**Hand-over note: remote-controlled lawn mower**

I spent yesterday with a specialist maker of grounds-care machines who sells through dealers. They want a four-wheel remote-controlled mower for roadside banks and rough orchards, where a man behind a mower slips. They plan 400 a year.

**The work.** At least 1,500 m² an hour on the level. The cut must adjust from 70 mm or lower to 80 mm or higher; dealers or users change it a few times a season. It climbs banks of 25 degrees, up to 30 m long, and stands still on them with the power off. It crosses path edges 40 mm high. Stones lie hidden in the grass. A working day is six hours with no mains nearby; fuel cans in the van are fine.

**Size.** The dealers' delivery bays take 1,050 mm across and 1,000 mm along. It must pass under branches and rails at 550 mm. Mass 150 kg at most, because it goes up van ramps, and a dead machine must be pushable.

**Drive.** The dealers stock 24 V chargers and test gear, so the wheels are driven electrically at 24 V, with 1,400 W rated in total.

**Control and safety.** The operator stands up to 100 m away in open view. A stop on the machine, a stop on the transmitter and a lost signal must each halt wheels and cutter, the cutter within 5 s.

**Surroundings.** Showers, wet clippings and dust, 0 to 40 °C. People lean on it during breaks: allow 500 N on its highest surface.

**Service.** Dealers have hand tools and no special jigs. They must be able to change blades, batteries and other wearing parts themselves.

# The design

**What the bank asks of the wheels**

The bank sets the drive, so I start there. I take the full 150 kg, 330 mm tyres, a centre of gravity 250 mm up and rolling resistance of 8 % of the load. At 25 degrees on a 410 mm wheelbase the lower pair carries 78 % of the load. Each lower wheel then needs 1,471 N × 0.165 m × (0.423 + 0.073) × 0.784 / 2, about 47 N m.

Driving only two wheels fails. When the driven pair is uphill it carries 22 % of the load and spins. So all four are driven, and the 1,400 W splits into four 350 W motors. At 3,000 rpm each gives 1.11 N m. Through 46:1 at 75 % that is 38 N m at 65 rpm, or 4 km/h. The motor driver allows 1.5 times rated current for 60 s, which gives 57 N m. A 30 m bank takes about 27 s. At my estimated mass of 110 kg the need falls to about 35 N m, inside the continuous rating.

Steered wheels would need pivots and swing room beside the cutter. I skid-steer instead. With grip of 0.6, 110 kg, and the 410 mm wheelbase against an 838 mm track, turning on the spot takes about 13 N m a wheel.

A 2 N m spring-applied brake on each armature holds about 92 N m at the wheel with the power off. A lever on each brake frees it for pushing.

**Petrol for the blades, and room for them**

Cutting by battery loses on mass. A mean 2 kW for six hours is 12 kWh, about 80 kg of lithium cells, and the remaining 70 kg won't cover frame, wheels, motors and electrics. A 3.6 kW vertical-shaft petrol engine turns the cutter directly, which saves a separate spindle. An AX belt on pulleys of 100 and 80 mm pitch diameter drives a 1,500 W generator at 3,750 rpm. Climbing at 25 degrees takes about 600 W at the wheels, or 1 kW electrical, so the two 12 V 20 Ah batteries aren't drained by the climb.

The price is shared power. At full output the generator takes 6 of the engine's 11 N m.

The cut is 550 mm wide. At 4 km/h that covers 2,200 m² an hour before turns and overlap. Two blades swing on shouldered bolts so that they give way to a stone. Each pulls 0.22 kg × 0.215 m × (314 rad/s)², about 4.7 kN. One knocked back by 90 degrees leaves the cutter about 1.5 kN out of balance, which becomes the load case for the engine's mounting. A steel ring, 10 mm clear of the blade tips, reaches 56 mm above the ground. It opens to the rear, where a wall across the deck stops what flies out.

**A low deck between four motors**

The deck's top is 146 mm up, only 19 mm below the axles. An in-line motor with a 106 mm can would reach 34 mm below that surface. I choose gear motors with the armature 42 mm above the axle, so the can clears the deck by 8 mm. The rear motors end 216 mm from the centreline, and the 424 mm control box stands between them with 4 mm a side.

For crossing an edge I put the whole 110 kg on one wheel, 1.08 kN. Without side load, the axle's bearings see 2.7 and 1.6 kN, below the static ratings of a 6005 and a 6002. But skid-steering pushes sideways: at a grip of 0.6, 0.65 kN × 165 mm over the 34.5 mm between the bearings adds 3.1 kN to each. The inner one's 4.7 kN is past a 6002's 2.85, so this is missed, and the gear motor needs a stronger inner bearing. The front brackets are tied by a 3 mm rib. Carrying the full 126 N m alone, its 36 mm section would see 195 MPa, under the steel's 235. The side push adds 106 N m, too much for the rib alone; the deck's share has to be worked out.

To change the cut I could move four wheel units or one engine. I move the engine. Engine, generator and cutter stand on a 4 mm channel, which four M10 bolts hold between two rails. Three rows of holes give 60, 75 and 90 mm. I estimate the engine's rocking frequency at 67 Hz against a running speed of 50 Hz; this must be measured.

**Made in hundreds**

At 400 a year, press tools for deck and covers would stand idle most of the time. Laser cutting, folding and a welding jig suit flat facets, so every cover is planned that way. The deck and frame are S235 plate and sawn tube, powder coated after welding. Fairings and box are 1.5 mm DC01. Moulded fairings would give rounder shapes but need a tool for each hand. Hubs, pulleys and the blade adapter are turned and broached for standard keys. The blades are 4 mm 42CrMo4, hardened to 45 HRC.

Wheels, gear motors, engine, generator and most of the electrics are bought; the control board is made to our own layout. The top plate rests on a 15 mm square tube at the rear. With 500 N at mid-span the tube sees 500 × 360 / 4 / 306 mm³, or 147 MPa. If the load stands over the front cross member, that sees 114 MPa.

**Power, signals and rain**

The batteries feed the motor driver through a 150 A breaker and a 150 A contactor. The stop button's two contacts and a run relay stand in series with the contactor, the starter and the engine's ignition relay, so either opens all three. A lost signal drops the run relay. The ignition is then earthed and a flywheel brake acts.

The aerial stands outside the steel box. Leads leave the box through keyed plugs, insulated terminals and one gland. Those to the engine bed hang in loops that follow its 30 mm of travel. A fan draws air through louvred filters. The lid overlaps the box and the floor drains, but the box isn't sealed.

**Building and servicing it**

The welded frame comes first, then the gear motors. The engine bed is built up on the bench with jackscrews, vibration switch, generator, belt and belt guard, lowered between its rails and bolted. Cutter, box, harness, wheels, fairings and top plate follow.

Each blade hangs on one bolt. For a belt, the cutter and its adapter come off by the centre bolt, then the guard by four screws, and the generator slides forward. For batteries, the top plate comes off and the lid slides forward over the engine. That works only at the lowest cut, where the engine passes 4.5 mm under the lid's edge. I accept this, but it belongs in the manual.

**Against the brief**

- Size: met, at 950 mm across the tyres, 863 long and 472 high, against 1,050, 1,000 and 550.
- Mass: met on the 110 kg estimate, against 150; to be weighed.
- 24 V and 1,400 W: met, with four motors of 350 W.
- Area: 2,200 m² an hour leaves about a third for turns and overlap; to be tested in long grass, above all while the generator works hard.
- Cutting height: met, 60 to 90 mm at three heights. Changing it means unbolting and raising about 25 kg, one end at a time. Lifted by hand, that end could slip and drop on the fingers, so four M6 jackscrews stand on the deck, a pair toward each end, and carry the bed while its bolts are out. One alone could bear the whole 245 N, at 12 MPa. Raising the front end a step lifts the rear pair 7 mm off the deck, and raising the rear end then needs 5 mm of room under the front pair. So each pair is run down to the deck before its own end's bolts come out, and backed off once they are in again; this too belongs in the manual. A 10 mm socket on a long extension reaches the front pair from above, and a ring spanner the rear pair from between the wheels.
- Bank: torque and holding are met by calculation, even at 150 kg. Grip on wet grass and the engine's lubrication at 25 degrees are to be tested.
- Path edges: met for clearance. Ring and skirts are 56 mm up and the front rollers 50.5 mm. Lifting a front wheel over 40 mm takes about 29 N m of the 38 rated. Turning on the edge overloads the inner axle bearing, as above.
- Stones: missed for a blade folded right back, otherwise to be tested. A blade left folded back by 90 degrees works the bed's rails at about 205 MPa, so the engine must be stopped at once. Folded right back it leaves 2.2 kN out of balance, or 290 MPa against 235: missed, so the rails must be stiffened or the blade's swing limited. Nobody 100 m away can be relied on to notice, so a vibration switch on the bed drops the run relay. The control board keeps it down until someone turns the rocker switch off and on at the machine. The vibration switch's setting has to be tested.
- Six hours without mains: the energy balance holds at 110 kg, with refuelling, as the generator's 1,500 W covers 1 kW for the climb and 72 W for lamps, fan and coils; to be tested.
- Radio range, all three stops and the cutter's 5 s: to be tested.
- Rain, clippings, dust and 0 to 40 °C: to be tested. The box sheds water but must not be hosed.
- Leaning: met, at 147 MPa against 235.
- Pushing a dead machine: missed. All four levers must be thrown, and the push is to be measured. On a 25-degree bank the freed machine pulls downhill with 1,079 N × (0.423 − 0.073), about 380 N. The levers must spring back unless one hand grip holds all four off, which costs a cable to each. The grip's place, the force it takes to hold off four brakes, and the cables' way past motors and box have to be worked out.
- Hand tools: met, with the lid's limit above.

One weakness comes with the layout. The tyres stand about 200 mm outside the cut on each side, so a strip along every wall is left for a trimmer.

**What is still missing**

The hand grip, its cables and the levers' return springs aren't in the model that follows, nor are the stronger inner axle bearings and the stiffer bed rails or limited blade swing. It can't be released until they are.

design.py (build123d, millimetres) builds the pieces and their assembly, and ends with product, the parts list, where each made piece names the folder of its shop programs. Its other words: bodies: what moves as one, the first standing still; joins: how the copies of a body hold; joints: a tree, each at 0 in the pose drawn; couples: gears, screws, belts and cables; rolls: how it runs on the floor; cables: drawn only; order: each copy with the way it comes from, and how far; show: about six seconds of the product at work; along: threaded on before the wire is fixed; yearly: how many are made in a year; spec: the ratings, loads, sizes and flows of such a product; drives: what moves each axis. Part 1 of 4:

FILE: design.py
"""Four-wheel remote-controlled mower: a petrol engine cuts and charges, four gear motors drive and skid-steer."""
import math

from build123d import *

# x runs to the machine's right, y forward from the skirts' rear ends. Places named _H are heights above the deck's top.

# Wheels
TYRE_D, TREAD_DEPTH, TREAD_PITCHES = 330, 7.5, 13
LUG_L, LUG_W, LUG_WAIST, LUG_OFFSET, SHOULDER_LUG_L, TREAD_PHASE = 37, 25, 15, 25, 24, 0.4
CROWN_SEAM, PIP_D, PIPS = (1.4, 1), 2.2, ((92, 52.5), (122, 55.5))  # mould seam: width and height; vent pips: radius and tip
RIM_D, RIM_SEAT, RIM_HALF_W, RIM_T, RIM_DISC = 168, 152, 36, 2, 112
RIM_PILOT, RIM_PCD, RIM_HOLE = 44.4, 84, 9
VALVE_R, VALVE_Z, VALVE_D = 50, 12, 7
TRACK, REAR_AXLE, WHEELBASE = 838, 164, 410
WHEEL_CLOCK = (-30, 10, 148, 65)  # rear right, front right, rear left, front left
HUB_D, HUB_L, HUB_SHOULDER_D, HUB_FLANGE_D, HUB_FLANGE_T, HUB_SEAT, HUB_CHAMFER = 44, 50, 48, 110, 8, 26, 1
RETAINER_D, RETAINER_HOLE = 46, 11

# Deck
DECK_Z, DECK_W, DECK_T, DECK_R = 146, 640, 4, 4
DECK_L, FRONT_LIP, LIP_W, RAKE_Y, RAKE_ANGLE = 810, 28, 612, 720, 25  # the skirts rise toward the rollers
LASH_AT, LASH_D, DRAIN_WINDOW, DRAIN_Y = (270, 765), 30, (300, 80), 75
SKIRT, TONGUE, TONGUE_W = 90, 20, 620
STIFFENER, STIFFENER_L = (25, 15, 2), 624
SLEEVE, TOP_SLEEVE = (15, 2), (10, 1.5)  # diameter and wall
RIB_Y, RIB_T, RIB_H, RIB_GAP = 180, 3, 36, 0.5
GUSSET_T, GUSSET_L, GUSSET_H, GUSSET_TOE, GUSSET_PITCH = 3, 70, 84, 8, 131
RING_R, RING_T, OUTLET_ANGLE, OUTLET_H = 285, 3, 50, 50  # 10 clear of the blades
ROLLER_D, ROLLER_W, ROLLER_Y, ROLLER_H, ROLLER_PIN, ROLLER_PIN_L = 125, 32, 780, -33, 16, 40  # 5.5 lower than the ring
PLATE_T = 6  # motor brackets

# Engine bed: engine, generator and cutter stand on it, and four bolts hold it between two rails at one of three heights
BED_W, BED_Y, BED_H, BED_SIDE, BED_FRONT, BED_PLAY = 224, (234, 625), 16, 35, 22, 0.5  # at its lowest
HEIGHT_STEP, HEIGHT_STEPS = 15, 3  # cuts of 60, 75 and 90
BED_BOLT_Y, BED_BOLT_RISE, BED_EAR, BED_EAR_SLOPE, WELD_NUT_HOLE = (290, 522), 19, 30, 60, 12.5
JACK_X, JACK_Y, JACK_L = 93.5, (395, 600), 90  # jackscrews: their heads stay above the bed's sides at every height
SHAKE_AT, SHAKE_H, SHAKE_STUD = (84, 256), 60, 13  # vibration switch, off the middle, where the engine's rocking moves it most

# Frame
POST, POST_X, POST_Y, POST_H, VENT_D = (30, 30, 1.5), 275, (18, 385), 216, 6
POST_DRAIN_Y = (STIFFENER[0] + VENT_D / 2, POST_Y[1])  # the rear posts drain ahead of the stiffener
RAIL, RAIL_END, NOSE_PAD_Y = (30, 20, 1.5), 612, 570
AERIAL_TAB, AERIAL_T, AERIAL_REACH, AERIAL_Y, AERIAL_H = (44, 20), 3, 34, 460, 223
CROSS, CROSS_Y, CROSS_H, CROSS_L, RISER_VENT = (20, 20, 1.5), (98, 315), 303, 600, 4
RIVET_HOLE, RIVET_HEAD = 9, 1.5  # M6 rivet nut
TOP_TUBE, TOP_TUBE_L, TOP_BOLT_X = (15, 15, 1.5), 394, 180
TOP_T, TOP_W, TOP_Y = 3, 398, (80, 114, 298, 334)  # rear edge, two folds, front edge

# Fairings; corners as (y, height)
SHEET_T, SHEET_R, SEAM, RELIEF = 1.5, 1.5, 0.4, 0.8
FAIRING_X, FAIRING_W, FAIRING_LIP, FAIRING_BOLT_X = 329, 90, 14, 282
FOOT, KNEE, CROWN, BROW = (-20, 48), (-20, 240), (37, 306), (338, 306)
NOSE_ROOT, NOSE_TIP, NOSE_CHIN = (389, 247), (640, 237), (640, 213)
ARCH = ((340, 223), (69, 223), (60, 210), (60, 48))
STAY_H, STAY_T, STAY_END, STAY_WEB, STAY_GAP = 130, 3, 12, 22, 2

# Control box: it sheds rain and is ventilated, not sealed
BOX_W, BOX_REAR, BOX_FRONT, BOX_KNEE_H, BOX_H = 424, -14, 306, 209, 280
PANEL_ANGLE, PANEL_RUN, DEVICE_ROW = 45, 56, 49
STOP_X, METER_X, ROCKER_X, SOCKET_X = -155, -45, 76, 156
STOP_HOLE, METER_CUT, ROCKER_CUT, SOCKET_CUT, SOCKET_PITCH = 22.3, (71, 37), (34, 26), (32, 24), 50
STOP_HEAD, STOP_COLLAR, STOP_RISE, STOP_TRAVEL = 50, 44, 38, 5
METER_BEZEL, METER_KEYS, ROCKER_BEZEL, ROCKER_TILT = (78, 43), ((27, 7), (27, -7)), (39, 31), 8
METER_WINDOW, METER_GLASS, METER_GLASS_AT = (44, 17), (48, 21), (-4, 1)
LID_DROP, LID_SCREW_Y, BOX_FLANGE = 15, (70, 280), 20
BOX_BOLT, BOX_FRONT_BOLT = (186, STIFFENER[0] / 2), (170, 292)
PANEL_GAP, PANEL_WEB, PANEL_WEB_H, PANEL_RETURN = 0.5, 22, (6, 204), 16
PANEL_FOOT, PANEL_FOOT_END, PANEL_FOOT_W = 22, 13, 344  # stiffens the lower edge, and is narrower at the box bolts
PANEL_BOLT_Y, PANEL_BOLT_H, EAR_W, SIDE_HOLE = 72, (50, 188), 24, 8
RAIN_STRIP, RAIN_GAP = (382, 10, 5), 3.5  # sponge, squeezed 30 %
BULKHEAD_Y, BAY_W = 228, 300
FAN_S, FAN_T, FAN_FLANGE, FAN_PITCH, FAN_BORE, FAN_H = 80, 25, 4, 71.5, 76, 227
# Ways through the box's walls, each with its side and height; inside, cables pass beside the batteries, which lift straight out
WAY_HOLE, WAY_X, SIDE_WAY, GLAND_HOLE, GLAND_H = 20.3, 195, (56, 158), 16.2, 222
WAYS = {"right motor": (1, 34), "left motor": (-1, 34), "starter": (1, 66), "earth": (-1, 66), "sense": (-1, 98), "charge": (-1, 130),
        "engine": (1, GLAND_H), "right lamp": (1, 252), "left lamp": (-1, 252)}
WAY_IN, PLUG_L, ELBOW_L, FEED_L = 20, 50, 32, 30
FILTER_AT, FILTER_S, FILTER_T, FILTER_CUT, FILTER_MAT, DRAIN_X, DRAIN_D = (54, 102), 80, 14, 68, (64, 64, 6), 140, 5
BATTERY, BATTERY_Y, BATTERY_GAP = (181, 77, 167), 162, 18  # 12 V 20 Ah block
CRADLE_L, CRADLE_LIP, CRADLE_PLAY, STRAP_W, STRAP_T, STRAP_RISE = 55, 16, 1, 25, 1.2, 26
CLAMP_L, CLAMP_W, CLAMP_RISE, CLAMP_Y, TIE_ROD_L, TIE_ROD_FOOT = 160, 36, 14, 168, 195, -13
TRAY_T, TRAY_W, TRAY_H, TRAY_Y, TRAY_FOOT, TRAY_STUD = 2, 370, 242, 118, 32, (168, 100)
TRAY_EAR_H, TRAY_BOLT_Y = 202, 101
# Units on the electrics plate: middle, and the pitches of their studs
DRIVER_AT, DRIVER_STUDS = (0, 80), (156, 70)
SHUNT_AT, SHUNT_STUDS = (-150, 75), 76
CONTACTOR_AT, CONTACTOR_STUDS = (122, 80), 76
BREAKER_AT, BREAKER_STUDS = (122, 190), 66
RECEIVER_AT, RECEIVER_STUDS = (-122, 190), 62
FUSES_AT, FUSES_STUDS = (166, 95), 62
CHARGE_FUSE_AT, CHARGE_FUSE_STUDS = (166, 190), 62
BOARD_AT, BOARD, BOARD_CORNER, BOARD_LIFT = (0, 192), (140, 90, 1.6), 3, 8
BOARD_PITCH, BOARD_MIDDLE_PITCH = (130, 80), 52
# Sockets of the control board, from its middle
SOCKETS = {name: (24 * k - 48, y) for y, row in ((36, ("stop", "left lamp", "fan", "engine", "right lamp")),
                                                 (-36, ("receiver", "meter", "driver", "supply", "contactor"))) for k, name in enumerate(row)}

# Gear motor: z runs outward from the bracket's face, y up from the axle
DRIVE_X, MOTOR_RISE, CASE_D, CASE_T, CAN_D = 308, 42, 146, 14, 106
MOUNT_PCD, MOUNT_ANGLES, BRACKET_FOOT, CABLE_SLOT = 126, (35, 145, 215, 325), 140, 14
CAN_L, SHIELD_L, BRAKE_D, BRAKE_L = 60, 10, 76, 22
LEVER_L, LEVER_W, LEVER_T, LEVER_HUB, LEVER_Z, LEVER_THROW = 80, 10, 3.6, 30, -87, 35  # frees the brake
STAGE_1, STAGE_2 = (1, 10, 64), (1.5, 10, 72)  # module, pinion and wheel
CASE_SPLIT, COVER_FACE, NOSE_END, AXLE_SHOULDER = 30, 52, 76, 83
AXLE_D, AXLE_L, AXLE_KEY, SHAFT_PLAY = 20, 48, (6, 6, 32, 3.5, 2.8), 0.03  # key DIN 6885: width, height, length, depth in shaft and hub

# Engine, generator and cutter
ENGINE_Y, ENGINE_PCD, ENGINE_ANGLES, ENGINE_HOLE, LUG_T = 500, 203, (90, 210, 330), 64, 18
CRANK_D, CRANK_L, SHOULDER, CRANK_KEY = 25, 62, 14, (8, 7, 40, 4, 3.3)
GENERATOR_D, GENERATOR_H, GENERATOR_EARS, EAR_T = 120, 96, 168, 10
BELT_SLACKEN, BELT_TAKE_UP, BELT_GAUGE = 22, 20, 10  # the belt passes a rim with 20 to spare, and may stretch 6 %
GENERATOR_SHAFT, GENERATOR_KEY = 20, (6, 6, 14, 3.5, 2.8)
ENGINE_PITCH_D, GENERATOR_PITCH_D, PULLEY_W, BELT_CENTRES = 100, 80, 20, 188  # for an AX 630 belt, 2.2 kW
BELT_W, BELT_T, BELT_PITCH_H, GROOVE_DEPTH, GROOVE_ANGLE = 13, 8, 3.3, 12, 34  # ISO 4183 groove, section A
ADAPTER_D, ADAPTER_WAIST, ADAPTER_L, ADAPTER_FLANGE_T, SPIGOT_D, SPIGOT_L = 88, 44, 44, 12, 40, 5
DRIVE_BOLTS = ((35, 45), (31, 115))  # radius and angle of two pairs: the carrier fits one way up only
CRANK_WASHER_D, CRANK_WASHER_HOLE, CRANK_WASHER_T, CRANK_BOLT_L = 38, 10.5, 8, 51
CUT_D, CARRIER_T, BLADE_W, BLADE_T, BLADE_BEND_R = 550, 8, 50, 4, 10
PIVOT_R, PIVOT_D, PIVOT_L, PIVOT_PLAY = 165, 20, 4.5, 0.3  # each blade swings on one shouldered bolt
CRANKED_AT, CRANKED_ANGLE, CRANKED_DROP = 192, 25, 11.5  # the edge runs below every bolt's head
WING_X, WING_ROOT, WING_L, WING_ANGLE = (226, 266), 7, 18, 30
EDGE_L, EDGE_ANGLE, EDGE_LAND, CUTTER_CLOCK = 50, 25, 0.5, 20
GUARD_W, GUARD_DROP, GUARD_Y, GUARD_GAP, GUARD_BOLT_X, GUARD_BOLT_Y = 124, 45, (238, 574), 4, 50, (250, 562)
REGULATOR, REGULATOR_AT, REGULATOR_STUDS, REGULATOR_STEP = (70, 124, 64), (-161, 424), 144, 28  # in the open air
REGULATOR_POLES = {"generator": -25, "minus": -7, "plus": 8, "sense": 23}

# Headlamps and harness
LAMP, LAMP_Y, LAMP_BEZEL, LAMP_FINS = (104, 80, 58), 598, 50, 11
LAMP_BRACKET, LAMP_BOLT_PITCH, LAMP_THREAD_L = (74, 28), 50, 11
CLIP_X, CLIP_Y, CLIP_D, CLIP_WALL, CLIP_LEGS, CLIP_REACH = 210, (385, 435), 10, 2.3, 1.8, 13.5
BEND = 3.2  # a cable's bend radius, in diameters

# Sizes that follow
FRONT_AXLE = REAR_AXLE + WHEELBASE
AXLE_H = TYRE_D / 2 - DECK_Z
GENERATOR_Y = ENGINE_Y - BELT_CENTRES
FRONT_RIB_Y = FRONT_AXLE + (GUSSET_PITCH - RIB_T) / 2
BED_RAIL_X = BED_W / 2 + BED_PLAY
GUARD_FLOOR = -DECK_T - GUARD_DROP - SHEET_T
RAIL_TOP = POST_H + RAIL[1]
RISER_L = CROSS_H - CROSS[1] - RAIL_TOP
RAIL_START = POST_Y[0] - POST[1] / 2
TOP_FRAME_H = CROSS_H + RIVET_HEAD
UPSTAND_Y = BOX_REAR + PANEL_RUN
UPSTAND_H = BOX_KNEE_H + PANEL_RUN * math.tan(math.radians(PANEL_ANGLE))
LID_SCREW_X = BOX_W / 2 - BOX_FLANGE + 9
LAMP_TOP = POST_H - DECK_T
RATIO_1, RATIO_2 = STAGE_1[2] / STAGE_1[1], STAGE_2[2] / STAGE_2[1]
CENTRES_1, CENTRES_2 = (m * (a + b) / 2 for m, a, b in (STAGE_1, STAGE_2))
LAY_RISE = (CENTRES_2 ** 2 - CENTRES_1 ** 2 + MOTOR_RISE ** 2) / (2 * MOTOR_RISE)
MOTOR_AXIS, LAY_AXIS = (0, MOTOR_RISE), (math.sqrt(CENTRES_2 ** 2 - LAY_RISE ** 2), LAY_RISE)
ADAPTER_FACE = -SHOULDER - PULLEY_W - ADAPTER_L
CARRIER_FACE = ADAPTER_FACE - CARRIER_T
RETURN_H = BOX_H - RAIN_GAP
SHIELD_X = DRIVE_X - CAN_L - SHIELD_L / 2

# Fasteners by thread: pitch, across flats, head height, flange diameter, nut height (DIN 6921 and 6923)
FLANGED = {4: (0.7, 7, 4.6, 10, 4.6), 5: (0.8, 8, 5.4, 11.8, 5), 6: (1, 10, 6.6, 14.2, 6), 8: (1.25, 13, 8.1, 18, 8), 10: (1.5, 15, 9.2, 22.3, 10)}
CLEAR = {3: 3.4, 4: 4.5, 5: 5.5, 6: 6.6, 8: 9, 10: 11, 12: 12.5}
CLINCH = {5: (6.4, 8.7, 2), 6: (8.7, 11, 4)}  # shank, body, height
UNF_D, UNF_PITCH = 9.525, 25.4 / 24  # the crankshaft's 3/8-24 thread
M12_PITCH, SHOULDER_THREAD_L = 1.75, 25
WASHERS = {10: (10.5, 20, 2), 12: (13, 24, 2.5)}  # bore, outside, thickness (ISO 7089)

SIDES = (1, -1)
CUT = Mode.SUBTRACT
LOW = (Align.CENTER, Align.CENTER, Align.MIN)


# ---------------------------------------------------------------- Features that many pieces share

def polar(r, angle, about=(0, 0)):
    return about[0] + r * math.cos(math.radians(angle)), about[1] + r * math.sin(math.radians(angle))


def corners(dx, dy, about=(0, 0)):
    return [(about[0] + i * dx / 2, about[1] + j * dy / 2) for i in SIDES for j in SIDES]


def block(x, y, z, mode=Mode.ADD):
    """A box between two values on each axis."""
    with Locations((sum(x) / 2, sum(y) / 2, sum(z) / 2)):
        Box(*(abs(b - a) for a, b in (x, y, z)), mode=mode)


def boss(d, z0, z1, *places, on=Plane.XY, mode=Mode.ADD):
    """Cylinders from z0 to z1, square to a plane."""
    with Locations(*[on.location * Pos(u, v, (z0 + z1) / 2) for u, v in places or [(0, 0)]]):
        Cylinder(d / 2, abs(z1 - z0), mode=mode)


def bore(d, z0, z1, *places, on=Plane.XY):
    boss(d, z0, z1, *places, on=on, mode=CUT)


def pad(size, radius, z0, z1, at=(0, 0), on=Plane.XY, mode=Mode.ADD):
    """A rectangle with round corners, from z0 to z1."""
    with BuildSketch(on.offset(z0)) as outline:
        with Locations(at):
            RectangleRounded(*size, radius) if radius else Rectangle(*size)
    extrude(outline.sketch, amount=z1 - z0, mode=mode)


def polygon(points, on=Plane.XY):
    with BuildSketch(on) as outline:
        with BuildLine():
            Polyline(*points, close=True)
        make_face()
    return outline.sketch


def turned(points, mode=Mode.ADD):
    """A body of revolution about z from its half section, (radius, z)."""
    revolve(polygon(points, Plane.XZ), Axis.Z, mode=mode)


def hexagon(across, z0, z1, at=(0, 0), mode=Mode.ADD):
    with BuildSketch(Plane.XY.offset(z0)) as outline:
        with Locations(at):
            RegularPolygon(across / 2, 6, major_radius=False)
    extrude(outline.sketch, amount=z1 - z0, mode=mode)


def folded(points, t, r, on):
    """The section of a bent sheet from the corners of its middle line, with inside radius r."""
    with BuildSketch(on) as section:
        with BuildLine():
            FilletPolyline(*points, radius=r + t / 2)
        trace(line_width=t)
    return section.sketch


def tube(section, length):
    """Rectangular tube along z, from 0: width, height and wall."""
    w, h, wall = section
    pad((w, h), 1.5 * wall, 0, length)
    pad((w - 2 * wall, h - 2 * wall), wall / 2, 0, length, mode=CUT)


def hub_bore(d, key, z0, z1):
    """A reamed bore with lead-ins, and its broached keyway toward +x."""
    turned([(0, z0), (d / 2 + 0.5, z0), (d / 2, z0 + 0.5), (d / 2, z1 - 0.5), (d / 2 + 0.5, z1), (0, z1)], CUT)
    block((0, d / 2 + key[4]), (-key[0] / 2, key[0] / 2), (z0, z1), CUT)


def key_plane(d, key, z):
    """The floor of a shaft's keyway, on its +x side."""
    return Plane(origin=(d / 2 - key[3], 0, z), x_dir=(0, 0, 1), z_dir=(1, 0, 0))


def key_seat(d, key, z):
    with BuildSketch(key_plane(d, key, z)) as slot:
        SlotOverall(key[2], key[0])
    extrude(slot.sketch, amount=key[1], mode=CUT)


ALONG_Y = Plane(origin=(0, 0, 0), x_dir=(1, 0, 0), z_dir=(0, -1, 0))  # x across, height up, seen from the rear
PANEL = Plane(origin=(0, BOX_REAR, BOX_KNEE_H), x_dir=(1, 0, 0), z_dir=(0, *polar(1, 90 + PANEL_ANGLE)))

MOUNT_HOLES = [polar(MOUNT_PCD / 2, a, MOTOR_AXIS) for a in MOUNT_ANGLES]
RIM_HOLES = [polar(RIM_PCD / 2, a) for a in (45, 135, 225, 315)]
ENGINE_HOLES = [polar(ENGINE_PCD / 2, a) for a in ENGINE_ANGLES]
GENERATOR_HOLES = [(s * GENERATOR_EARS / 2, 0) for s in SIDES]
GUARD_HOLES = [(s * GUARD_BOLT_X, y) for y in GUARD_BOLT_Y for s in SIDES]
CLIP_HOLES = [(s * (CLIP_X + CLIP_REACH), y) for y in CLIP_Y for s in SIDES]
REGULATOR_HOLES = [(REGULATOR_AT[0], REGULATOR_AT[1] + s * REGULATOR_STUDS / 2) for s in SIDES]
BED_HOLES = [(y, BED_BOLT_RISE) for y in BED_BOLT_Y]
JACK_HOLES = [(s * JACK_X, y) for y in JACK_Y for s in SIDES]
BOX_HOLES, BOX_FRONT_HOLES, TRAY_HOLES = ([(s * x, y) for s in SIDES] for x, y in (BOX_BOLT, BOX_FRONT_BOLT, TRAY_STUD))
SIDE_HOLES = [(PANEL_BOLT_Y, h) for h in PANEL_BOLT_H] + [(TRAY_BOLT_Y, SHEET_T + TRAY_EAR_H)]
LID_HOLES = [(s * LID_SCREW_X, y) for y in LID_SCREW_Y for s in SIDES]
TOP_HOLES = [(s * TOP_BOLT_X, y) for y in CROSS_Y for s in SIDES]
FAIRING_HOLES = [(s * FAIRING_BOLT_X, y) for y in CROSS_Y for s in SIDES]
FAN_HOLES = corners(FAN_PITCH, FAN_PITCH)
SOCKET_HOLES = [(s * SOCKET_PITCH / 2, 0) for s in SIDES]
LAMP_HOLES = [(s * LAMP_BOLT_PITCH / 2, 0) for s in SIDES]
DRIVE_HOLES = [polar(s * r, a) for r, a in DRIVE_BOLTS for s in SIDES]
BLADE_HOLES = [(s * PIVOT_R, 0) for s in SIDES]
BOARD_HOLES = corners(*BOARD_PITCH) + [(0, s * BOARD_MIDDLE_PITCH / 2) for s in SIDES]
STANDOFFS = [(BOARD_AT[0] + u, BOARD_AT[1] + v) for u, v in BOARD_HOLES]
UNIT_STUDS = corners(*DRIVER_STUDS, DRIVER_AT) + [(x, y + s * pitch / 2) for (x, y), pitch in (
    (SHUNT_AT, SHUNT_STUDS), (CONTACTOR_AT, CONTACTOR_STUDS), (BREAKER_AT, BREAKER_STUDS), (RECEIVER_AT, RECEIVER_STUDS),
    (FUSES_AT, FUSES_STUDS), (CHARGE_FUSE_AT, CHARGE_FUSE_STUDS)) for s in SIDES]


# ---------------------------------------------------------------- Deck and frame

def make_deck():
    x, mid, reach = (DECK_W - DECK_T) / 2, -DECK_T / 2, DECK_R + DECK_T
    rake = [(RAKE_Y, -SKIRT), (DECK_L, -SKIRT), (DECK_L, (DECK_L - RAKE_Y) * math.tan(math.radians(RAKE_ANGLE)) - SKIRT)]
    with BuildPart() as deck:
        extrude(folded([(-x, -SKIRT), (-x, mid), (x, mid), (x, -SKIRT)], DECK_T, DECK_R, ALONG_Y), amount=DECK_L - reach, dir=(0, 1, 0))
        extrude(polygon(rake, Plane.YZ), amount=DECK_W, both=True, mode=CUT)
        bore(CLEAR[12], -DECK_W, DECK_W, (ROLLER_Y, ROLLER_H), on=Plane.YZ)
        block((-TONGUE_W / 2, TONGUE_W / 2), (-TONGUE, 0), (-DECK_T, 0))
        lip = [(DECK_L - 2 * reach, mid), (DECK_L + mid, mid), (DECK_L + mid, -FRONT_LIP)]
        extrude(folded(lip, DECK_T, DECK_R, Plane.YZ), amount=LIP_W / 2, both=True)
        with BuildSketch():
            with Locations((0, sum(GUARD_Y) / 2)):  # the belt guard fills this window at every height
                RectangleRounded(GUARD_W + 2 * GUARD_GAP, GUARD_Y[1] - GUARD_Y[0] + 2 * GUARD_GAP, 8)
            with Locations((0, DRAIN_Y)):  # the box drains through this one
                RectangleRounded(*DRAIN_WINDOW, 12)
            for d, places in ((CLEAR[10], BOX_HOLES), (CLEAR[8], BOX_FRONT_HOLES), (SIDE_HOLE, [(0, CLAMP_Y)]), (6, REGULATOR_HOLES), (5, CLIP_HOLES),
                              (LASH_D, [(s * LASH_AT[0], LASH_AT[1]) for s in SIDES]),  # for tow and lashing hooks
                              (VENT_D, [(s * POST_X, y) for s in SIDES for y in POST_DRAIN_Y])):  # the posts drain here: no weld covers these holes
                with Locations(*places):
                    Circle(d / 2)
        extrude(amount=-DECK_T, mode=CUT)
    return deck.part


def make_deck_rib():
    """A wall from skirt to skirt and as deep as they: it carries the rear axle's moment, and stops what leaves the ring's outlet."""
    x, c = DECK_W / 2 - DECK_T - RIB_GAP, DECK_R + 1
    with BuildPart() as rib:
        half = [(x - c, -DECK_T), (x, -DECK_T - c), (x, -SKIRT)]
        extrude(polygon(half + [(-u, h) for u, h in half[::-1]]), amount=RIB_T, dir=(0, 0, 1))
    return rib.part


def make_front_rib():
    """Stands on the deck between the front motor brackets, clear of the cutter; its ends are their front gussets."""
    x = DRIVE_X - PLATE_T
    with BuildPart() as rib:
        half = [(x - GUSSET_L, RIB_H), (x - GUSSET_TOE, GUSSET_H), (x, GUSSET_H), (x, 0)]
        extrude(polygon(half + [(-u, h) for u, h in half[::-1]]), amount=RIB_T, dir=(0, 0, 1))
    return rib.part


def make_cutter_ring():
    """Steel round the blades, down to 4 below the lowest cut: it keeps feet out and stones in, and leads the clippings to the rear."""
    r, outer = RING_R, RING_R + RING_T
    with BuildPart() as ring:
        turned([(r, -SKIRT), (outer, -SKIRT), (outer, -DECK_T), (r, -DECK_T)])
        outlet = [(0, 0), *[polar(2 * r, s * OUTLET_ANGLE / 2 - 90) for s in SIDES]]
        extrude(polygon(outlet, Plane.XY.offset(-SKIRT)), amount=OUTLET_H, dir=(0, 0, 1), mode=CUT)
    return ring.part


def make_bed_rail():
    """Stiffens the deck from the ring to the front rib; each ear has a hole for each cutting height."""
    heights = [BED_H + BED_BOLT_RISE + k * HEIGHT_STEP for k in range(HEIGHT_STEPS)]
    top = heights[-1] + BED_EAR / 2
    flank = (top - RIB_H) / math.tan(math.radians(BED_EAR_SLOPE))
    ears = [(y + u, h) for y in BED_BOLT_Y for u, h in ((-BED_EAR / 2 - flank, RIB_H), (-BED_EAR / 2, top), (BED_EAR / 2, top), (BED_EAR / 2 + flank, RIB_H))]
    with BuildPart() as rail:
        extrude(polygon([(BED_Y[0], 0), (BED_Y[0], RIB_H), *ears, (FRONT_RIB_Y, RIB_H), (FRONT_RIB_Y, 0)]), amount=DECK_T, dir=(0, 0, 1))
        fillet([edge for edge in rail.edges().filter_by(Axis.Z) if BED_Y[0] + 1 < edge.center().X < FRONT_RIB_Y - 1], 8)
        bore(CLEAR[10], 0, DECK_T, *[(y, h) for y in BED_BOLT_Y for h in heights])
    return rail.part


def make_engine_bed():
    """The height is changed from above and from between the wheels, a step at a time: the front end goes up first and down last, with the other end's bolts as its hinge and the jackscrews to carry it."""
    x, mid, reach = (BED_W - DECK_T) / 2, -DECK_T / 2, DECK_R + DECK_T
    rear, front = BED_Y
    with BuildPart() as bed:
        extrude(folded([(-x, BED_SIDE), (-x, mid), (x, mid), (x, BED_SIDE)], DECK_T, DECK_R, ALONG_Y.offset(-rear)), amount=front - reach - rear, dir=(0, 1, 0))
        lip = [(front - 2 * reach, mid), (front + mid, mid), (front + mid, BED_FRONT)]
        extrude(folded(lip, DECK_T, DECK_R, Plane.YZ), amount=BED_W / 2 - reach - DECK_T, both=True)
        bore(WELD_NUT_HOLE, -BED_W, BED_W, *BED_HOLES, on=Plane.YZ)
        with BuildSketch():
            with Locations((0, ENGINE_Y)):
                Circle(ENGINE_HOLE / 2)
                with Locations(*ENGINE_HOLES):
                    Circle(CLEAR[10] / 2)
            with Locations((0, GENERATOR_Y + (BELT_SLACKEN - BELT_TAKE_UP) / 2)):  # the generator slides back to tighten the belt
                SlotCenterToCenter(BELT_SLACKEN + BELT_TAKE_UP, 44, rotation=90)
                with Locations(*GENERATOR_HOLES):  # these hold the bolts' square necks
                    RectangleRounded(CLEAR[8], BELT_SLACKEN + BELT_TAKE_UP + CLEAR[8], 1)
            with Locations(((ENGINE_PITCH_D + GENERATOR_PITCH_D) / 4, ENGINE_Y - BELT_CENTRES / 2)):  # the belt is seen and gauged here
                Circle(BELT_GAUGE / 2)
            with Locations(SHAKE_AT):
                Circle(CLEAR[8] / 2)
            with Locations(*GUARD_HOLES, *JACK_HOLES):  # tapped M6
                Circle(3)
        extrude(amount=-DECK_T, mode=CUT)
    return bed.part


def make_stiffener():
    with BuildPart() as stiffener:
        tube(STIFFENER, STIFFENER_L)
        bore(SLEEVE[0], -STIFFENER[1], STIFFENER[1], *[(0, STIFFENER_L / 2 + x) for x, _ in BOX_HOLES], on=Plane.XZ)
    return stiffener.part


def make_sleeve():
    """Keeps a box bolt from crushing the stiffener."""
    with BuildPart() as sleeve:
        boss(SLEEVE[0], 0, STIFFENER[1])
        bore(SLEEVE[0] - 2 * SLEEVE[1], 0, STIFFENER[1])
    return sleeve.part


def make_front_post():
    with BuildPart() as post:
        tube(POST, POST_H)
    return post.part


def make_rear_post():
    with BuildPart() as post:
        tube(POST, POST_H)
        bore(RIVET_HOLE, -POST[1], 0, (0, STAY_H), on=Plane.XZ)
    return post.part


def make_rail():
    with BuildPart() as rail:
        tube(RAIL, RAIL_END - RAIL_START)
    return rail.part


def make_riser():
    with BuildPart() as riser:
        tube(CROSS, RISER_L)
        bore(RISER_VENT, 0, CROSS[1], (0, RISER_L / 2), on=Plane.XZ)
    return riser.part


def make_cross_member():
    with BuildPart() as member:
        tube(CROSS, CROSS_L)
        bore(RIVET_HOLE, -CROSS[1], 0, *[(0, CROSS_L / 2 + s * x) for s in SIDES for x in (TOP_BOLT_X, FAIRING_BOLT_X)], on=Plane.XZ)
    return member.part


def make_motor_bracket():
    with BuildPart() as bracket:
        with BuildSketch():
            with Locations(MOTOR_AXIS):
                Circle(CASE_D / 2)
            with Locations((0, -AXLE_H)):
                Rectangle(BRACKET_FOOT, MOTOR_RISE, align=(Align.CENTER, Align.MIN))
                Rectangle(CASE_D, CASE_D, align=(Align.CENTER, Align.MAX), mode=CUT)
            with Locations(MOTOR_AXIS):  # the motor's cable passes here when the motor is drawn out
                Rectangle(CABLE_SLOT, CASE_D, align=(Align.CENTER, Align.MIN), mode=CUT)
        extrude(amount=-PLATE_T)
        bore(CAN_D + 1, -PLATE_T, 0, MOTOR_AXIS)
        bore(CLEAR[6], -PLATE_T, 0, *MOUNT_HOLES)
    return bracket.part


def make_motor_gusset():
    with BuildPart() as gusset:
        outline = [(0, 0), (GUSSET_L, 0), (GUSSET_L, GUSSET_TOE), (GUSSET_TOE, GUSSET_H), (0, GUSSET_H)]
        extrude(polygon(outline), amount=GUSSET_T, dir=(0, 0, 1))
    return gusset.part


def make_aerial_tab():
    with BuildPart() as tab:
        with BuildSketch() as outline:
            Rectangle(*AERIAL_TAB, align=(Align.MIN, Align.CENTER))
            fillet(outline.vertices().group_by(Axis.X)[-1], 6)
        extrude(amount=AERIAL_T)
        bore(CLEAR[6], 0, AERIAL_T, (AERIAL_REACH, 0))
    return tab.part


def make_lamp_bracket():
    with BuildPart() as bracket:
        pad(LAMP_BRACKET, 5, 0, DECK_T)
        bore(CLEAR[6], 0, DECK_T, *LAMP_HOLES)
    return bracket.part


# ---------------------------------------------------------------- Fairings and top plate

def facet(a, b):
    """A fairing's facet from corner a to corner b: x into the fairing, y toward the machine's middle, z along it; and its length."""
    way = Vector(0, b[0] - a[0], b[1] - a[1])
    return Plane(origin=(0, *a), x_dir=(0, way.Z, -way.Y), z_dir=way), way.length


def mitre(a, b, c):
    """Tangent of half the turn at corner b."""
    return math.tan(math.radians(facet(a, b)[0].z_dir.get_angle(facet(b, c)[0].z_dir)) / 2)


def make_right_fairing():
    t, reach = SHEET_T, SHEET_T + SHEET_R
    knee, crown, tip = mitre(FOOT, KNEE, CROWN), mitre(KNEE, CROWN, BROW), mitre(NOSE_ROOT, NOSE_TIP, NOSE_CHIN)
    facets = [(FOOT, KNEE, 0, knee), (KNEE, CROWN, knee, crown), (CROWN, BROW, crown, 0), (NOSE_ROOT, NOSE_TIP, 0, tip)]

    def inside(a, b, depth, along):
        """A point of the side, under the facet from a to b; a negative `along` counts back from b."""
        on, length = facet(a, b)
        spot = on.from_local_coords((depth, 0, along % length))
        return spot.Y, spot.Z

    def short(turn):
        """How far a fold stops short of a corner."""
        return reach * turn + RELIEF if turn else 0

    def relief(a, b, c, turn):
        return [inside(a, b, depth, -short(turn)) for depth in (reach, reach + RELIEF)] + [inside(b, c, depth, short(turn)) for depth in (reach + RELIEF, reach)]

    root = [inside(NOSE_ROOT, NOSE_TIP, depth, 0) for depth in (reach + t, reach)]
    side = [inside(FOOT, KNEE, reach, 0), *relief(FOOT, KNEE, CROWN, knee), *relief(KNEE, CROWN, BROW, crown),
            inside(BROW, NOSE_ROOT, 0, reach / -facet(BROW, NOSE_ROOT)[0].z_dir.Z), inside(BROW, NOSE_ROOT, 0, -2.2), (root[0][0] - t, root[0][1]), *root,
            inside(NOSE_ROOT, NOSE_TIP, reach, -short(tip)), inside(NOSE_ROOT, NOSE_TIP, reach + RELIEF, -short(tip)), inside(NOSE_TIP, NOSE_CHIN, 0, short(tip)), NOSE_CHIN, *ARCH]
    chin = [inside(NOSE_ROOT, NOSE_TIP, t / 2, -2 * reach), inside(NOSE_TIP, NOSE_CHIN, t / 2, t / 2 * tip), (NOSE_CHIN[0] - t / 2, NOSE_CHIN[1])]
    section = [(reach + 1, t / 2), (t / 2, t / 2), (t / 2, FAIRING_W - t / 2), (FAIRING_LIP, FAIRING_W - t / 2)]
    with BuildPart() as fairing:
        extrude(polygon(side, Plane.YZ), amount=t, dir=(-1, 0, 0))
        for a, b, start, end in facets:  # each facet is folded from the side, and returns in a lip
            on, length = facet(a, b)
            extrude(folded(section, t, SHEET_R, on.offset(short(start))), amount=length - short(start) - short(end), dir=on.z_dir)
            if b is not NOSE_TIP:  # the facets close up to a weld seam
                gaps = [t * turn + SEAM / 2 if turn else 0 for turn in (start, end)]
                pad((t, FAIRING_W - 2 * reach), 0, gaps[0], length - gaps[1], (t / 2, FAIRING_W / 2), on)
        extrude(folded(chin, t, SHEET_R, Plane.YZ.offset(-FAIRING_W / 2)), amount=FAIRING_W / 2 - reach - SEAM, both=True)  # the nose folds down at its tip
        for a, b, turn in ((KNEE, CROWN, knee), (CROWN, BROW, crown)):  # mitres of the lips
            with Locations(facet(a, b)[0].location * Pos(0, FAIRING_W, 0) * Rot(0, -math.degrees(math.atan(turn)), 0)):
                Box(3 * FAIRING_LIP, 2 * reach, SEAM, mode=CUT)
        for y in CROSS_Y:  # the cross members pass the lip
            block((-FAIRING_W, reach - FAIRING_W), (y - 13, y + 13), (CROWN[1] - FAIRING_LIP, CROWN[1]), CUT)
        bore(CLEAR[6], CROWN[1] - t, CROWN[1], *[(FAIRING_BOLT_X - FAIRING_X, y) for y in CROSS_Y])
    return fairing.part


def make_left_fairing():
    with BuildPart() as fairing:
        add(mirror(make_right_fairing(), about=Plane.YZ, mode=Mode.PRIVATE))
    return fairing.part


def make_fairing_brow():
    """Closes the step down to the nose, which would overlap its neighbour in the flat."""
    with BuildPart() as brow:
        pad((FAIRING_W - SHEET_T, round(facet(BROW, NOSE_ROOT)[1]) - 3), 0, -SHEET_T, 0)
    return brow.part


def make_fairing_stay():
    """Ties the fairing's leg to the rear post; its web stands edge-on to the leg's side and back."""
    t, start, edge = STAY_T, POST[0] / 2 + STAY_GAP, FAIRING_X - SHEET_T - POST_X
    depth = POST_Y[0] + POST[1] / 2 + RIVET_HEAD - FOOT[0] - SHEET_T
    with BuildPart() as stay:
        with BuildSketch() as tab:
            with Locations((-STAY_END, 0)):
                Rectangle(edge + STAY_END, 2 * STAY_END, align=(Align.MIN, Align.CENTER))
            fillet(tab.vertices().group_by(Axis.X)[0], 5)
        extrude(amount=t)
        extrude(folded([(0, t / 2), (STAY_WEB, t / 2), (STAY_WEB, -depth)], t, t, Plane.YZ.offset(start)), amount=edge - start, dir=(1, 0, 0))
        chamfer(stay.edges().filter_by(Axis.Y).group_by(Axis.Z)[0].sort_by(Axis.X)[-1], 2 * SHEET_R)  # clear of the fairing's bend
        bore(CLEAR[6], 0, t)
    return stay.part


def make_top_plate():
    """Falls from its tube at the rear to the front cross member."""
    section = list(zip(TOP_Y, [h + TOP_T / 2 for h in (TOP_TUBE[1], TOP_TUBE[1], 0, 0)]))
    with BuildPart() as plate:
        extrude(folded(section, TOP_T, TOP_T, Plane.YZ), amount=TOP_W / 2, both=True)
        ends = plate.edges().filter_by(Axis.Z).group_by(Axis.Y)
        fillet(ends[0] + ends[-1], 3)
        bore(CLEAR[6], 0, TOP_TUBE[1] + TOP_T, *TOP_HOLES)
    return plate.part


def make_top_tube():
    with BuildPart() as top:
        tube(TOP_TUBE, TOP_TUBE_L)
        bore(TOP_SLEEVE[0], -TOP_TUBE[1], TOP_TUBE[1], *[(0, TOP_TUBE_L / 2 + s * TOP_BOLT_X) for s in SIDES], on=Plane.XZ)
    return top.part


def make_top_sleeve():
    """Keeps a screw from crushing the top tube."""
    with BuildPart() as sleeve:
        boss(TOP_SLEEVE[0], 0, TOP_TUBE[1])
        bore(TOP_SLEEVE[0] - 2 * TOP_SLEEVE[1], 0, TOP_TUBE[1])
    return sleeve.part


# ---------------------------------------------------------------- Control box

def make_box_body():
    t, reach = SHEET_T, SHEET_T + SHEET_R
    x, top, rim = (BOX_W - t) / 2, BOX_H - t / 2, BOX_W / 2 - BOX_FLANGE
    with BuildPart() as body:
        section = [(-rim, top), (-x, top), (-x, t / 2), (x, t / 2), (x, top), (rim, top)]
        extrude(folded(section, t, SHEET_R, ALONG_Y.offset(-BOX_REAR)), amount=BOX_FRONT - BOX_REAR, dir=(0, 1, 0))
        seat = t / math.cos(math.radians(PANEL_ANGLE))  # the panel's slope lies on the sides
        slope = [(BOX_REAR, BOX_KNEE_H - seat), (UPSTAND_Y, UPSTAND_H - seat), (UPSTAND_Y, BOX_H - reach), (UPSTAND_Y + reach, BOX_H - reach),
                 (UPSTAND_Y + reach, BOX_H), (BOX_REAR, BOX_H)]
        extrude(polygon(slope, Plane.YZ), amount=BOX_W, both=True, mode=CUT)
        pad((BAY_W, 2 * (BOX_FRONT - BULKHEAD_Y - reach)), 10, 0, t, (0, BOX_FRONT), mode=CUT)  # the engine bed's bay
        for d, places in ((CLEAR[10], BOX_HOLES), (CLEAR[8], BOX_FRONT_HOLES), (6, TRAY_HOLES), (CLINCH[6][0], [(0, CLAMP_Y)]),
                          (DRAIN_D, [(s * DRAIN_X, DRAIN_Y) for s in SIDES])):
            bore(d, 0, t, *places)
        bore(CLINCH[5][0], BOX_H - t, BOX_H, *LID_HOLES)
        with BuildSketch(Plane.YZ):
            with Locations(SIDE_WAY):
                Circle(WAY_HOLE / 2)
            with Locations(*SIDE_HOLES):
                Circle(SIDE_HOLE / 2)
            with Locations(FILTER_AT):  # filtered air inlets, level with the driver
                Rectangle(FILTER_CUT, FILTER_CUT)
        extrude(amount=BOX_W, both=True, mode=CUT)
    return body.part


def make_box_panel():
    """Comes off by four bolts, and lays the electrics open."""
    t, reach = SHEET_T, SHEET_T + SHEET_R
    drop, side, face, top = t / 2 * math.tan(math.radians(PANEL_ANGLE / 2)), BOX_W / 2 - t - PANEL_GAP, BOX_REAR + t / 2, RETURN_H - t / 2
    slope, (low, high) = PANEL_RUN / math.cos(math.radians(PANEL_ANGLE)), PANEL_WEB_H
    with BuildPart() as panel:
        section = [(BOX_REAR + PANEL_FOOT_END, 1.5 * t), (face, 1.5 * t), (face, BOX_KNEE_H - drop),
                   (UPSTAND_Y + t / 2, UPSTAND_H - drop), (UPSTAND_Y + t / 2, top), (UPSTAND_Y + PANEL_RETURN, top)]
        extrude(folded(section, t, SHEET_R, Plane.YZ), amount=side, both=True)
        block((-PANEL_FOOT_W / 2, PANEL_FOOT_W / 2), (BOX_REAR + PANEL_FOOT_END, BOX_REAR + PANEL_FOOT), (t, 2 * t))
        pad((BOX_W, slope - 2 * reach), 0, -t, 0, (0, slope / 2), PANEL)
        for s in SIDES:  # webs with play inside the box's sides; their long ears spring out to the bolts
            x = s * (side - t / 2)
            block((s * (side - reach), s * side), (BOX_REAR, BOX_REAR + PANEL_FOOT), (0, high + t), CUT)
            web = [(s * (side - 2 * reach), face), (x, face), (x, BOX_REAR + PANEL_WEB)]
            extrude(folded(web, t, SHEET_R, Plane.XY.offset(low)), amount=high - low, dir=(0, 0, 1))
            with BuildSketch(Plane.YZ.offset(x)) as ears:
                with Locations(*[(BOX_REAR + PANEL_WEB, h) for h in PANEL_BOLT_H]):
                    Rectangle(PANEL_BOLT_Y + EAR_W / 2 - BOX_REAR - PANEL_WEB, EAR_W, align=(Align.MIN, Align.CENTER))
                fillet(ears.vertices().group_by(Axis.X)[-1], 6)
            extrude(amount=t / 2, both=True)
        bore(CLINCH[6][0], -side, side, *SIDE_HOLES[:2], on=Plane.YZ)
        with BuildSketch(PANEL):
            with Locations((STOP_X, DEVICE_ROW)):
                Circle(STOP_HOLE / 2)
            for x, size in ((METER_X, METER_CUT), (ROCKER_X, ROCKER_CUT), (SOCKET_X, SOCKET_CUT)):
                with Locations((x, DEVICE_ROW)):
                    Rectangle(*size)
            with Locations(*[(SOCKET_X + u, DEVICE_ROW) for u, _ in SOCKET_HOLES]):
                Circle(CLEAR[4] / 2)
        extrude(amount=-t, mode=CUT)
    return panel.part


def make_bulkhead():
    t, half = SHEET_T, BOX_W / 2 - SHEET_T
    wall = ALONG_Y.offset(-t)
    with BuildPart() as bulkhead:
        block((-half, half), (0, t), (t, BOX_H))
        for s in SIDES:  # clear of the box's bends and top flanges
            corner = [(s * half, t), (s * (half - SHEET_R), t), (s * half, t + SHEET_R)]
            extrude(polygon(corner, ALONG_Y), amount=2 * t, both=True, mode=CUT)
            block((s * (half - BOX_FLANGE), s * half), (0, t), (BOX_H - 3 * t, BOX_H), CUT)
        bore(WAY_HOLE, 0, t, *[(s * WAY_X, h) for s, h in WAYS.values()], on=wall)
        bore(GLAND_HOLE, 0, t, (-WAY_X, GLAND_H), on=wall)
        with BuildSketch(wall):
            with Locations((0, FAN_H)):  # grille: the fan blows out through it
                for k in range(-4, 5):
                    with Locations((0, 8 * k)):
                        SlotOverall(2 * round(math.sqrt((FAN_BORE / 2) ** 2 - (8 * k) ** 2)), 5.5)
                with Locations(*FAN_HOLES):
                    Circle(CLEAR[4] / 2)
        extrude(amount=t, mode=CUT)
    return bulkhead.part


def make_box_lid():
    t, reach = SHEET_T, SHEET_T + SHEET_R
    x, front, start = BOX_W / 2 + SHEET_R + t / 2, BOX_FRONT + SHEET_R + t / 2, UPSTAND_Y - reach
    with BuildPart() as lid:  # it slides on from the front, under the cross members
        section = [(-x, t - LID_DROP), (-x, t / 2), (x, t / 2), (x, t - LID_DROP)]
        extrude(folded(section, t, SHEET_R, ALONG_Y.offset(-start)), amount=BOX_FRONT - start, dir=(0, 1, 0))
        extrude(folded([(BOX_FRONT - t, t / 2), (front, t / 2), (front, t - LID_DROP)], t, SHEET_R, Plane.YZ), amount=BOX_W / 2 - 0.5, both=True)
        bore(CLEAR[5], 0, t, *LID_HOLES)
    return lid.part


def make_electrics_plate():
    t, side, bolt_y = TRAY_T, BOX_W / 2 - SHEET_T - PANEL_GAP, TRAY_BOLT_Y - TRAY_Y
    with BuildPart() as plate:
        extrude(folded([(-TRAY_FOOT, t / 2), (t / 2, t / 2), (t / 2, TRAY_H)], t, t, Plane.YZ), amount=TRAY_W / 2, both=True)
        fillet(plate.edges().filter_by(Axis.Y).group_by(Axis.Z)[-1], 8)
        for s in SIDES:  # ears with play inside the box's sides, which their bolts draw in
            ear = [(s * TRAY_W / 2, t / 2), (s * (side - t / 2), t / 2), (s * (side - t / 2), bolt_y - EAR_W / 2)]
            extrude(folded(ear, t, t, Plane.XY.offset(TRAY_EAR_H)), amount=EAR_W / 2, both=True)
        bore(CLINCH[6][0], -side, side, (bolt_y, TRAY_EAR_H), on=Plane.YZ)
        bore(CLEAR[6], 0, t, *[(x, y - TRAY_Y) for x, y in TRAY_HOLES])
        bore(4, -t, 0, *UNIT_STUDS, on=ALONG_Y)
        bore(4.2, -t, 0, *STANDOFFS, on=ALONG_Y)
    return plate.part


def make_battery_cradle():
    """Holds one end of a battery; the lifting strap passes between two of them."""
    t, reach = SHEET_T, SHEET_T + SHEET_R
    x, y = ((size + CRADLE_PLAY + t) / 2 for size in BATTERY[:2])
    side = x + t / 2 - reach - 0.5
    with BuildPart() as cradle:
        extrude(folded([(x - CRADLE_L, t / 2), (x, t / 2), (x, CRADLE_LIP)], t, SHEET_R, ALONG_Y), amount=y + t / 2 - reach - 0.5, both=True)
        extrude(folded([(-y, CRADLE_LIP), (-y, t / 2), (y, t / 2), (y, CRADLE_LIP)], t, SHEET_R, Plane.YZ.offset(side)), amount=side - x + CRADLE_L, dir=(-1, 0, 0))
    return cradle.part


def make_battery_clamp():
    t, y = TRAY_T, (CLAMP_W - TRAY_T) / 2
    with BuildPart() as clamp:
        extrude(folded([(-y, CLAMP_RISE), (-y, t / 2), (y, t / 2), (y, CLAMP_RISE)], t, t, Plane.YZ), amount=CLAMP_L / 2, both=True)
        bore(CLEAR[6], 0, t)
    return clamp.part


def make_control_board():
    with BuildPart() as board:
        pad(BOARD[:2], BOARD_CORNER, 0, BOARD[2])
        bore(3.2, 0, BOARD[2], *BOARD_HOLES)
    return board.part


# ---------------------------------------------------------------- Hubs; pulleys and cutter

def hub_profile():
    r, shoulder, c, back = HUB_D / 2, HUB_SHOULDER_D / 2, HUB_CHAMFER, HUB_SEAT - HUB_FLANGE_T
    return [(shoulder - c, 0), (shoulder, c), (shoulder, back), (r, back), (r, HUB_L - c), (r - c, HUB_L)]


def make_hub():
    with BuildPart() as hub:
        turned([(0, 0), *hub_profile(), (0, HUB_L)])
        hub_bore(AXLE_D, AXLE_KEY, 0, HUB_L)
    return hub.part


def make_hub_flange():
    with BuildPart() as flange:
        boss(HUB_FLANGE_D, 0, HUB_FLANGE_T)
        bore(HUB_D + 0.4, 0, HUB_FLANGE_T)
        bore(CLEAR[8], 0, HUB_FLANGE_T, *RIM_HOLES)
    return flange.part


def make_retainer():
    with BuildPart() as retainer:
        boss(RETAINER_D, 0, DECK_T)
        bore(RETAINER_HOLE, 0, DECK_T)
    return retainer.part


def pulley_profile(pitch_d):
    r, mid, c = pitch_d / 2 + BELT_PITCH_H, PULLEY_W / 2, 0.5
    floor = BELT_W / 2 - GROOVE_DEPTH * math.tan(math.radians(GROOVE_ANGLE / 2))
    return [(r - c, 0), (r, c), (r, mid - BELT_W / 2), (r - GROOVE_DEPTH, mid - floor), (r - GROOVE_DEPTH, mid + floor), (r, mid + BELT_W / 2), (r, PULLEY_W - c), (r - c, PULLEY_W)]


def make_engine_pulley():
    with BuildPart() as pulley:
        turned([(0, 0), *pulley_profile(ENGINE_PITCH_D), (0, PULLEY_W)])
        hub_bore(CRANK_D, CRANK_KEY, 0, PULLEY_W)
    return pulley.part


def make_generator_pulley():
    with BuildPart() as pulley:
        turned([(0, 0), *pulley_profile(GENERATOR_PITCH_D), (0, PULLEY_W)])
        hub_bore(GENERATOR_SHAFT, GENERATOR_KEY, 0, PULLEY_W)
    return pulley.part


def adapter_profile():
    s, rim, w, c = SPIGOT_D / 2, ADAPTER_D / 2, ADAPTER_WAIST / 2, HUB_CHAMFER
    return [(s - c, -SPIGOT_L), (s, c - SPIGOT_L), (s, 0), (rim - c, 0), (rim, c), (rim, ADAPTER_FLANGE_T - c), (rim - c, ADAPTER_FLANGE_T),
            (w, ADAPTER_FLANGE_T), (w, ADAPTER_L - c), (w - c, ADAPTER_L)]

def make_blade_adapter():
    with BuildPart() as adapter:
        turned([(0, -SPIGOT_L), *adapter_profile(), (0, ADAPTER_L)])
        hub_bore(CRANK_D, CRANK_KEY, -SPIGOT_L, ADAPTER_L)
        bore(8, 0, ADAPTER_FLANGE_T, *DRIVE_HOLES)  # tapped M8
    return adapter.part


def make_crank_washer():
    """Bears on the adapter's spigot, and draws adapter and pulley to the crankshaft's shoulder."""
    with BuildPart() as washer:
        boss(CRANK_WASHER_D, 0, CRANK_WASHER_T)
        bore(CRANK_WASHER_HOLE, 0, CRANK_WASHER_T)
    return washer.part


def make_blade_carrier():
    with BuildPart() as carrier:
        with BuildSketch() as outline:
            SlotCenterToCenter(2 * PIVOT_R, BLADE_W)
            Circle(ADAPTER_D / 2 + 6)
            fillet([v for v in outline.vertices() if abs(v.X) < ADAPTER_D and abs(abs(v.Y) - BLADE_W / 2) < 0.01], 60)
        extrude(amount=CARRIER_T)
        bore(SPIGOT_D + 0.4, 0, CARRIER_T)
        bore(CLEAR[8], 0, CARRIER_T, *DRIVE_HOLES)
        bore(CLEAR[12], 0, CARRIER_T, *BLADE_HOLES)
    return carrier.part


BLADE_TIP = round(math.sqrt((CUT_D / 2) ** 2 - (BLADE_W / 2) ** 2))


def make_blade_blank():
    """Cranked down from its pivot, with a wing that lifts the grass; it clears the carrier all round, and so folds back at a stone."""
    t, edge = BLADE_T, BLADE_W / 2
    low, high = t / 2, CRANKED_DROP + t / 2
    section = [(PIVOT_R, high), (CRANKED_AT, high), (CRANKED_AT + CRANKED_DROP / math.tan(math.radians(CRANKED_ANGLE)), low), (BLADE_TIP, low)]
    wing = [(0, low), (edge + WING_ROOT, low), polar(WING_L, WING_ANGLE, (edge + WING_ROOT, low))]
    with BuildPart() as blank:
        extrude(folded(section, t, BLADE_BEND_R, ALONG_Y), amount=edge, both=True)
        boss(BLADE_W, CRANKED_DROP, CRANKED_DROP + t, (PIVOT_R, 0))
        bore(PIVOT_D + PIVOT_PLAY, CRANKED_DROP, CRANKED_DROP + t, (PIVOT_R, 0))
        extrude(folded(wing, t, BLADE_BEND_R, Plane.YZ.offset(WING_X[0])), amount=WING_X[1] - WING_X[0], dir=(1, 0, 0))
        fillet([e for e in blank.edges().filter_by(Axis.Z) if any((e.center() - Vector(x, edge, low)).length < 0.1 for x in WING_X)], 3)
    return blank.part


def make_blade():
    run = (BLADE_T - EDGE_LAND) / math.tan(math.radians(EDGE_ANGLE))
    bevel = [(-BLADE_W / 2, EDGE_LAND), (run - BLADE_W / 2, BLADE_T), (-BLADE_W / 2, BLADE_T)]
    with BuildPart() as blade:
        add(make_blade_blank())
        extrude(polygon(bevel, Plane.YZ.offset(BLADE_TIP)), amount=EDGE_L, dir=(-1, 0, 0), mode=CUT)  # the leading edge
    return blade.part


def make_belt_guard():
    """A pan under the engine bed; it comes down through the deck's window."""
    t, reach = SHEET_T, SHEET_T + SHEET_R
    x, floor, rim = (GUARD_W - t) / 2, GUARD_FLOOR + t / 2, -DECK_T - 1
    with BuildPart() as guard:
        walls = [(-x, rim), (-x, floor), (x, floor), (x, rim)]
        extrude(folded(walls, t, SHEET_R, ALONG_Y.offset(-GUARD_Y[0] - reach)), amount=GUARD_Y[1] - GUARD_Y[0] - 2 * reach, dir=(0, 1, 0))
        rear, front = GUARD_Y[0] + t / 2, GUARD_Y[1] - t / 2
        extrude(folded([(rear, rim), (rear, floor), (front, floor), (front, rim)], t, SHEET_R, Plane.YZ), amount=GUARD_W / 2 - reach - 0.5, both=True)
        bore(CLEAR[6], GUARD_FLOOR, GUARD_FLOOR + t, *GUARD_HOLES)
        bore(ADAPTER_WAIST + 8, GUARD_FLOOR, GUARD_FLOOR + t, (0, ENGINE_Y))
    return guard.part


# ---------------------------------------------------------------- Wheel and roller, bought

def tyre_section(top, arcs, straights):
    """A section that is even about the middle: from radius top, arcs through the given points, then straights."""
    with BuildSketch(Plane.XZ) as section:
        with BuildLine():
            crown = ThreePointArc((arcs[0][0], -arcs[0][1]), (top, 0), arcs[0])
            last = crown
            for r, z in arcs[1:]:
                start, way = last @ 1, last % 1
                TangentArc((start.X, -start.Y), (r, -z), tangent=(way.X, -way.Y))
                last = TangentArc(start, (r, z), tangent=way)
            Polyline(arcs[-1], *straights, *[(r, -z) for r, z in straights[::-1]], (arcs[-1][0], -arcs[-1][1]))
        make_face()
    return section.sketch


def air_section(less):
    """The room inside the casing, less a margin."""
    return tyre_section(151 - less, [(146 - less, 25), (127, 43 - less), (95, 41 - less)], [(RIM_SEAT / 2 + less, 26 - less)])


def bone(on, length, width, waist):
    """A lug's outline, long across the tread."""
    x, y = width / 2, length / 2
    with BuildSketch(on) as outline:
        with BuildLine():
            for s in SIDES:
                ThreePointArc((s * x, 4 - y), (s * waist / 2, 0), (s * x, y - 4))
                Polyline((x, s * (y - 4)), (0.6 * x, s * y), (0, s * (y - 4)), (-0.6 * x, s * y), (-x, s * (y - 4)))
        make_face()
    return outline.sketch


def lug(r, z, lean, length, fall):
    """A tread lug on the casing at (r, z): ridged, with a sipe."""
    on = Plane((r, 0, z), (0, 1, 0), (math.cos(math.radians(lean)), 0, math.sin(math.radians(lean))))
    end, rise = length / 2 + 1, TREAD_DEPTH
    with BuildPart() as tread:
        extrude(bone(on.offset(-rise), length, LUG_W, LUG_WAIST), amount=2 * rise, dir=on.z_dir)
        slopes = [(0, rise), (end, rise - fall), (end, rise + 1), (-end, rise + 1), (-end, rise - fall)]
        extrude(polygon(slopes, Plane(on.origin, on.y_dir, on.x_dir)), amount=LUG_W, both=True, mode=CUT)
        extrude(bone(on.offset(rise - fall - 1), length - 7, LUG_W - 13, LUG_WAIST - 10), amount=fall + 2, dir=on.z_dir, mode=CUT)
    return tread.part


def make_tyre():
    r, pitch = TYRE_D / 2, 360 / TREAD_PITCHES
    flange, lip = RIM_HALF_W - RIM_T, RIM_HALF_W + 0.2
    bead = [(RIM_D / 2 - 4, lip + 1.5), (RIM_D / 2 - 4, lip), (RIM_D / 2 + 0.2, lip), (RIM_D / 2 + 0.2, flange), (RIM_SEAT / 2, flange)]
    casing = tyre_section(r - TREAD_DEPTH, [(r - 13, 27), (r - 35, 49), (92, 48)], bead)
    crown = lug(r - TREAD_DEPTH, 0, 0, LUG_L, 2.4)
    flank = lug(r - 12.5, LUG_OFFSET, 22, LUG_L, 2.8)
    shoulder = lug(r - 23, 41, 46, SHOULDER_LUG_L, 2.8)
    with BuildPart() as rib:  # wedges on the side wall
        on = Plane((r - 35, 0, 48.6), (0, 1, 0), (0.42, 0, 0.91))
        extrude(polygon([(-3, 12), (-6.5, -12), (6.5, -12), (3, 12)], on.offset(-4)), amount=6.4, dir=on.z_dir)
    half = [shoulder, flank.rotate(Axis.Z, pitch / 2), *[rib.part.rotate(Axis.Z, pitch * (3 + s) / 6) for s in SIDES]]
    rows = [crown, *half, *[part.rotate(Axis.X, 180) for part in half]]  # a crown lug between two on the shoulders, then a pair
    seam = [(r - TREAD_DEPTH + h, s * CROWN_SEAM[0] / 2) for h, s in ((-2, 1), (CROWN_SEAM[1], 1), (CROWN_SEAM[1], -1), (-2, -1))]
    with BuildPart() as tyre:
        revolve(casing, Axis.Z)
        add([part.rotate(Axis.Z, pitch * (k + TREAD_PHASE)) for k in range(TREAD_PITCHES) for part in rows])
        turned(seam)
        for radius, tip in PIPS:
            boss(PIP_D, -tip, tip, *[polar(radius, pitch * (k + TREAD_PHASE)) for k in range(TREAD_PITCHES)])
        revolve(air_section(0), Axis.Z, mode=CUT)
    return tyre.part


def make_inner_tube():
    root = RIM_SEAT / 2 + 1.2
    with BuildPart() as inner:
        revolve(air_section(0.3), Axis.Z)
        revolve(air_section(1.8), Axis.Z, mode=CUT)
        with BuildLine(Plane.XZ) as stem:  # bent valve
            FilletPolyline((root, VALVE_Z), (VALVE_R, VALVE_Z), (VALVE_R, RIM_HALF_W - 10), radius=6)
        with BuildSketch(Plane.YZ.offset(root)):
            with Locations((0, VALVE_Z)):
                Circle(VALVE_D / 2)
        sweep(path=stem.line)
        cap = RIM_HALF_W + 1
        boss(10, cap - 13, cap, (VALVE_R, 0))
        fillet([edge for edge in inner.edges().filter_by_position(Axis.Z, cap - 0.1, cap + 0.1) if edge.length < 40], 2)
        bore(3, VALVE_R + 10, root + 3, (0, VALVE_Z), on=Plane.YZ)
    return inner.part
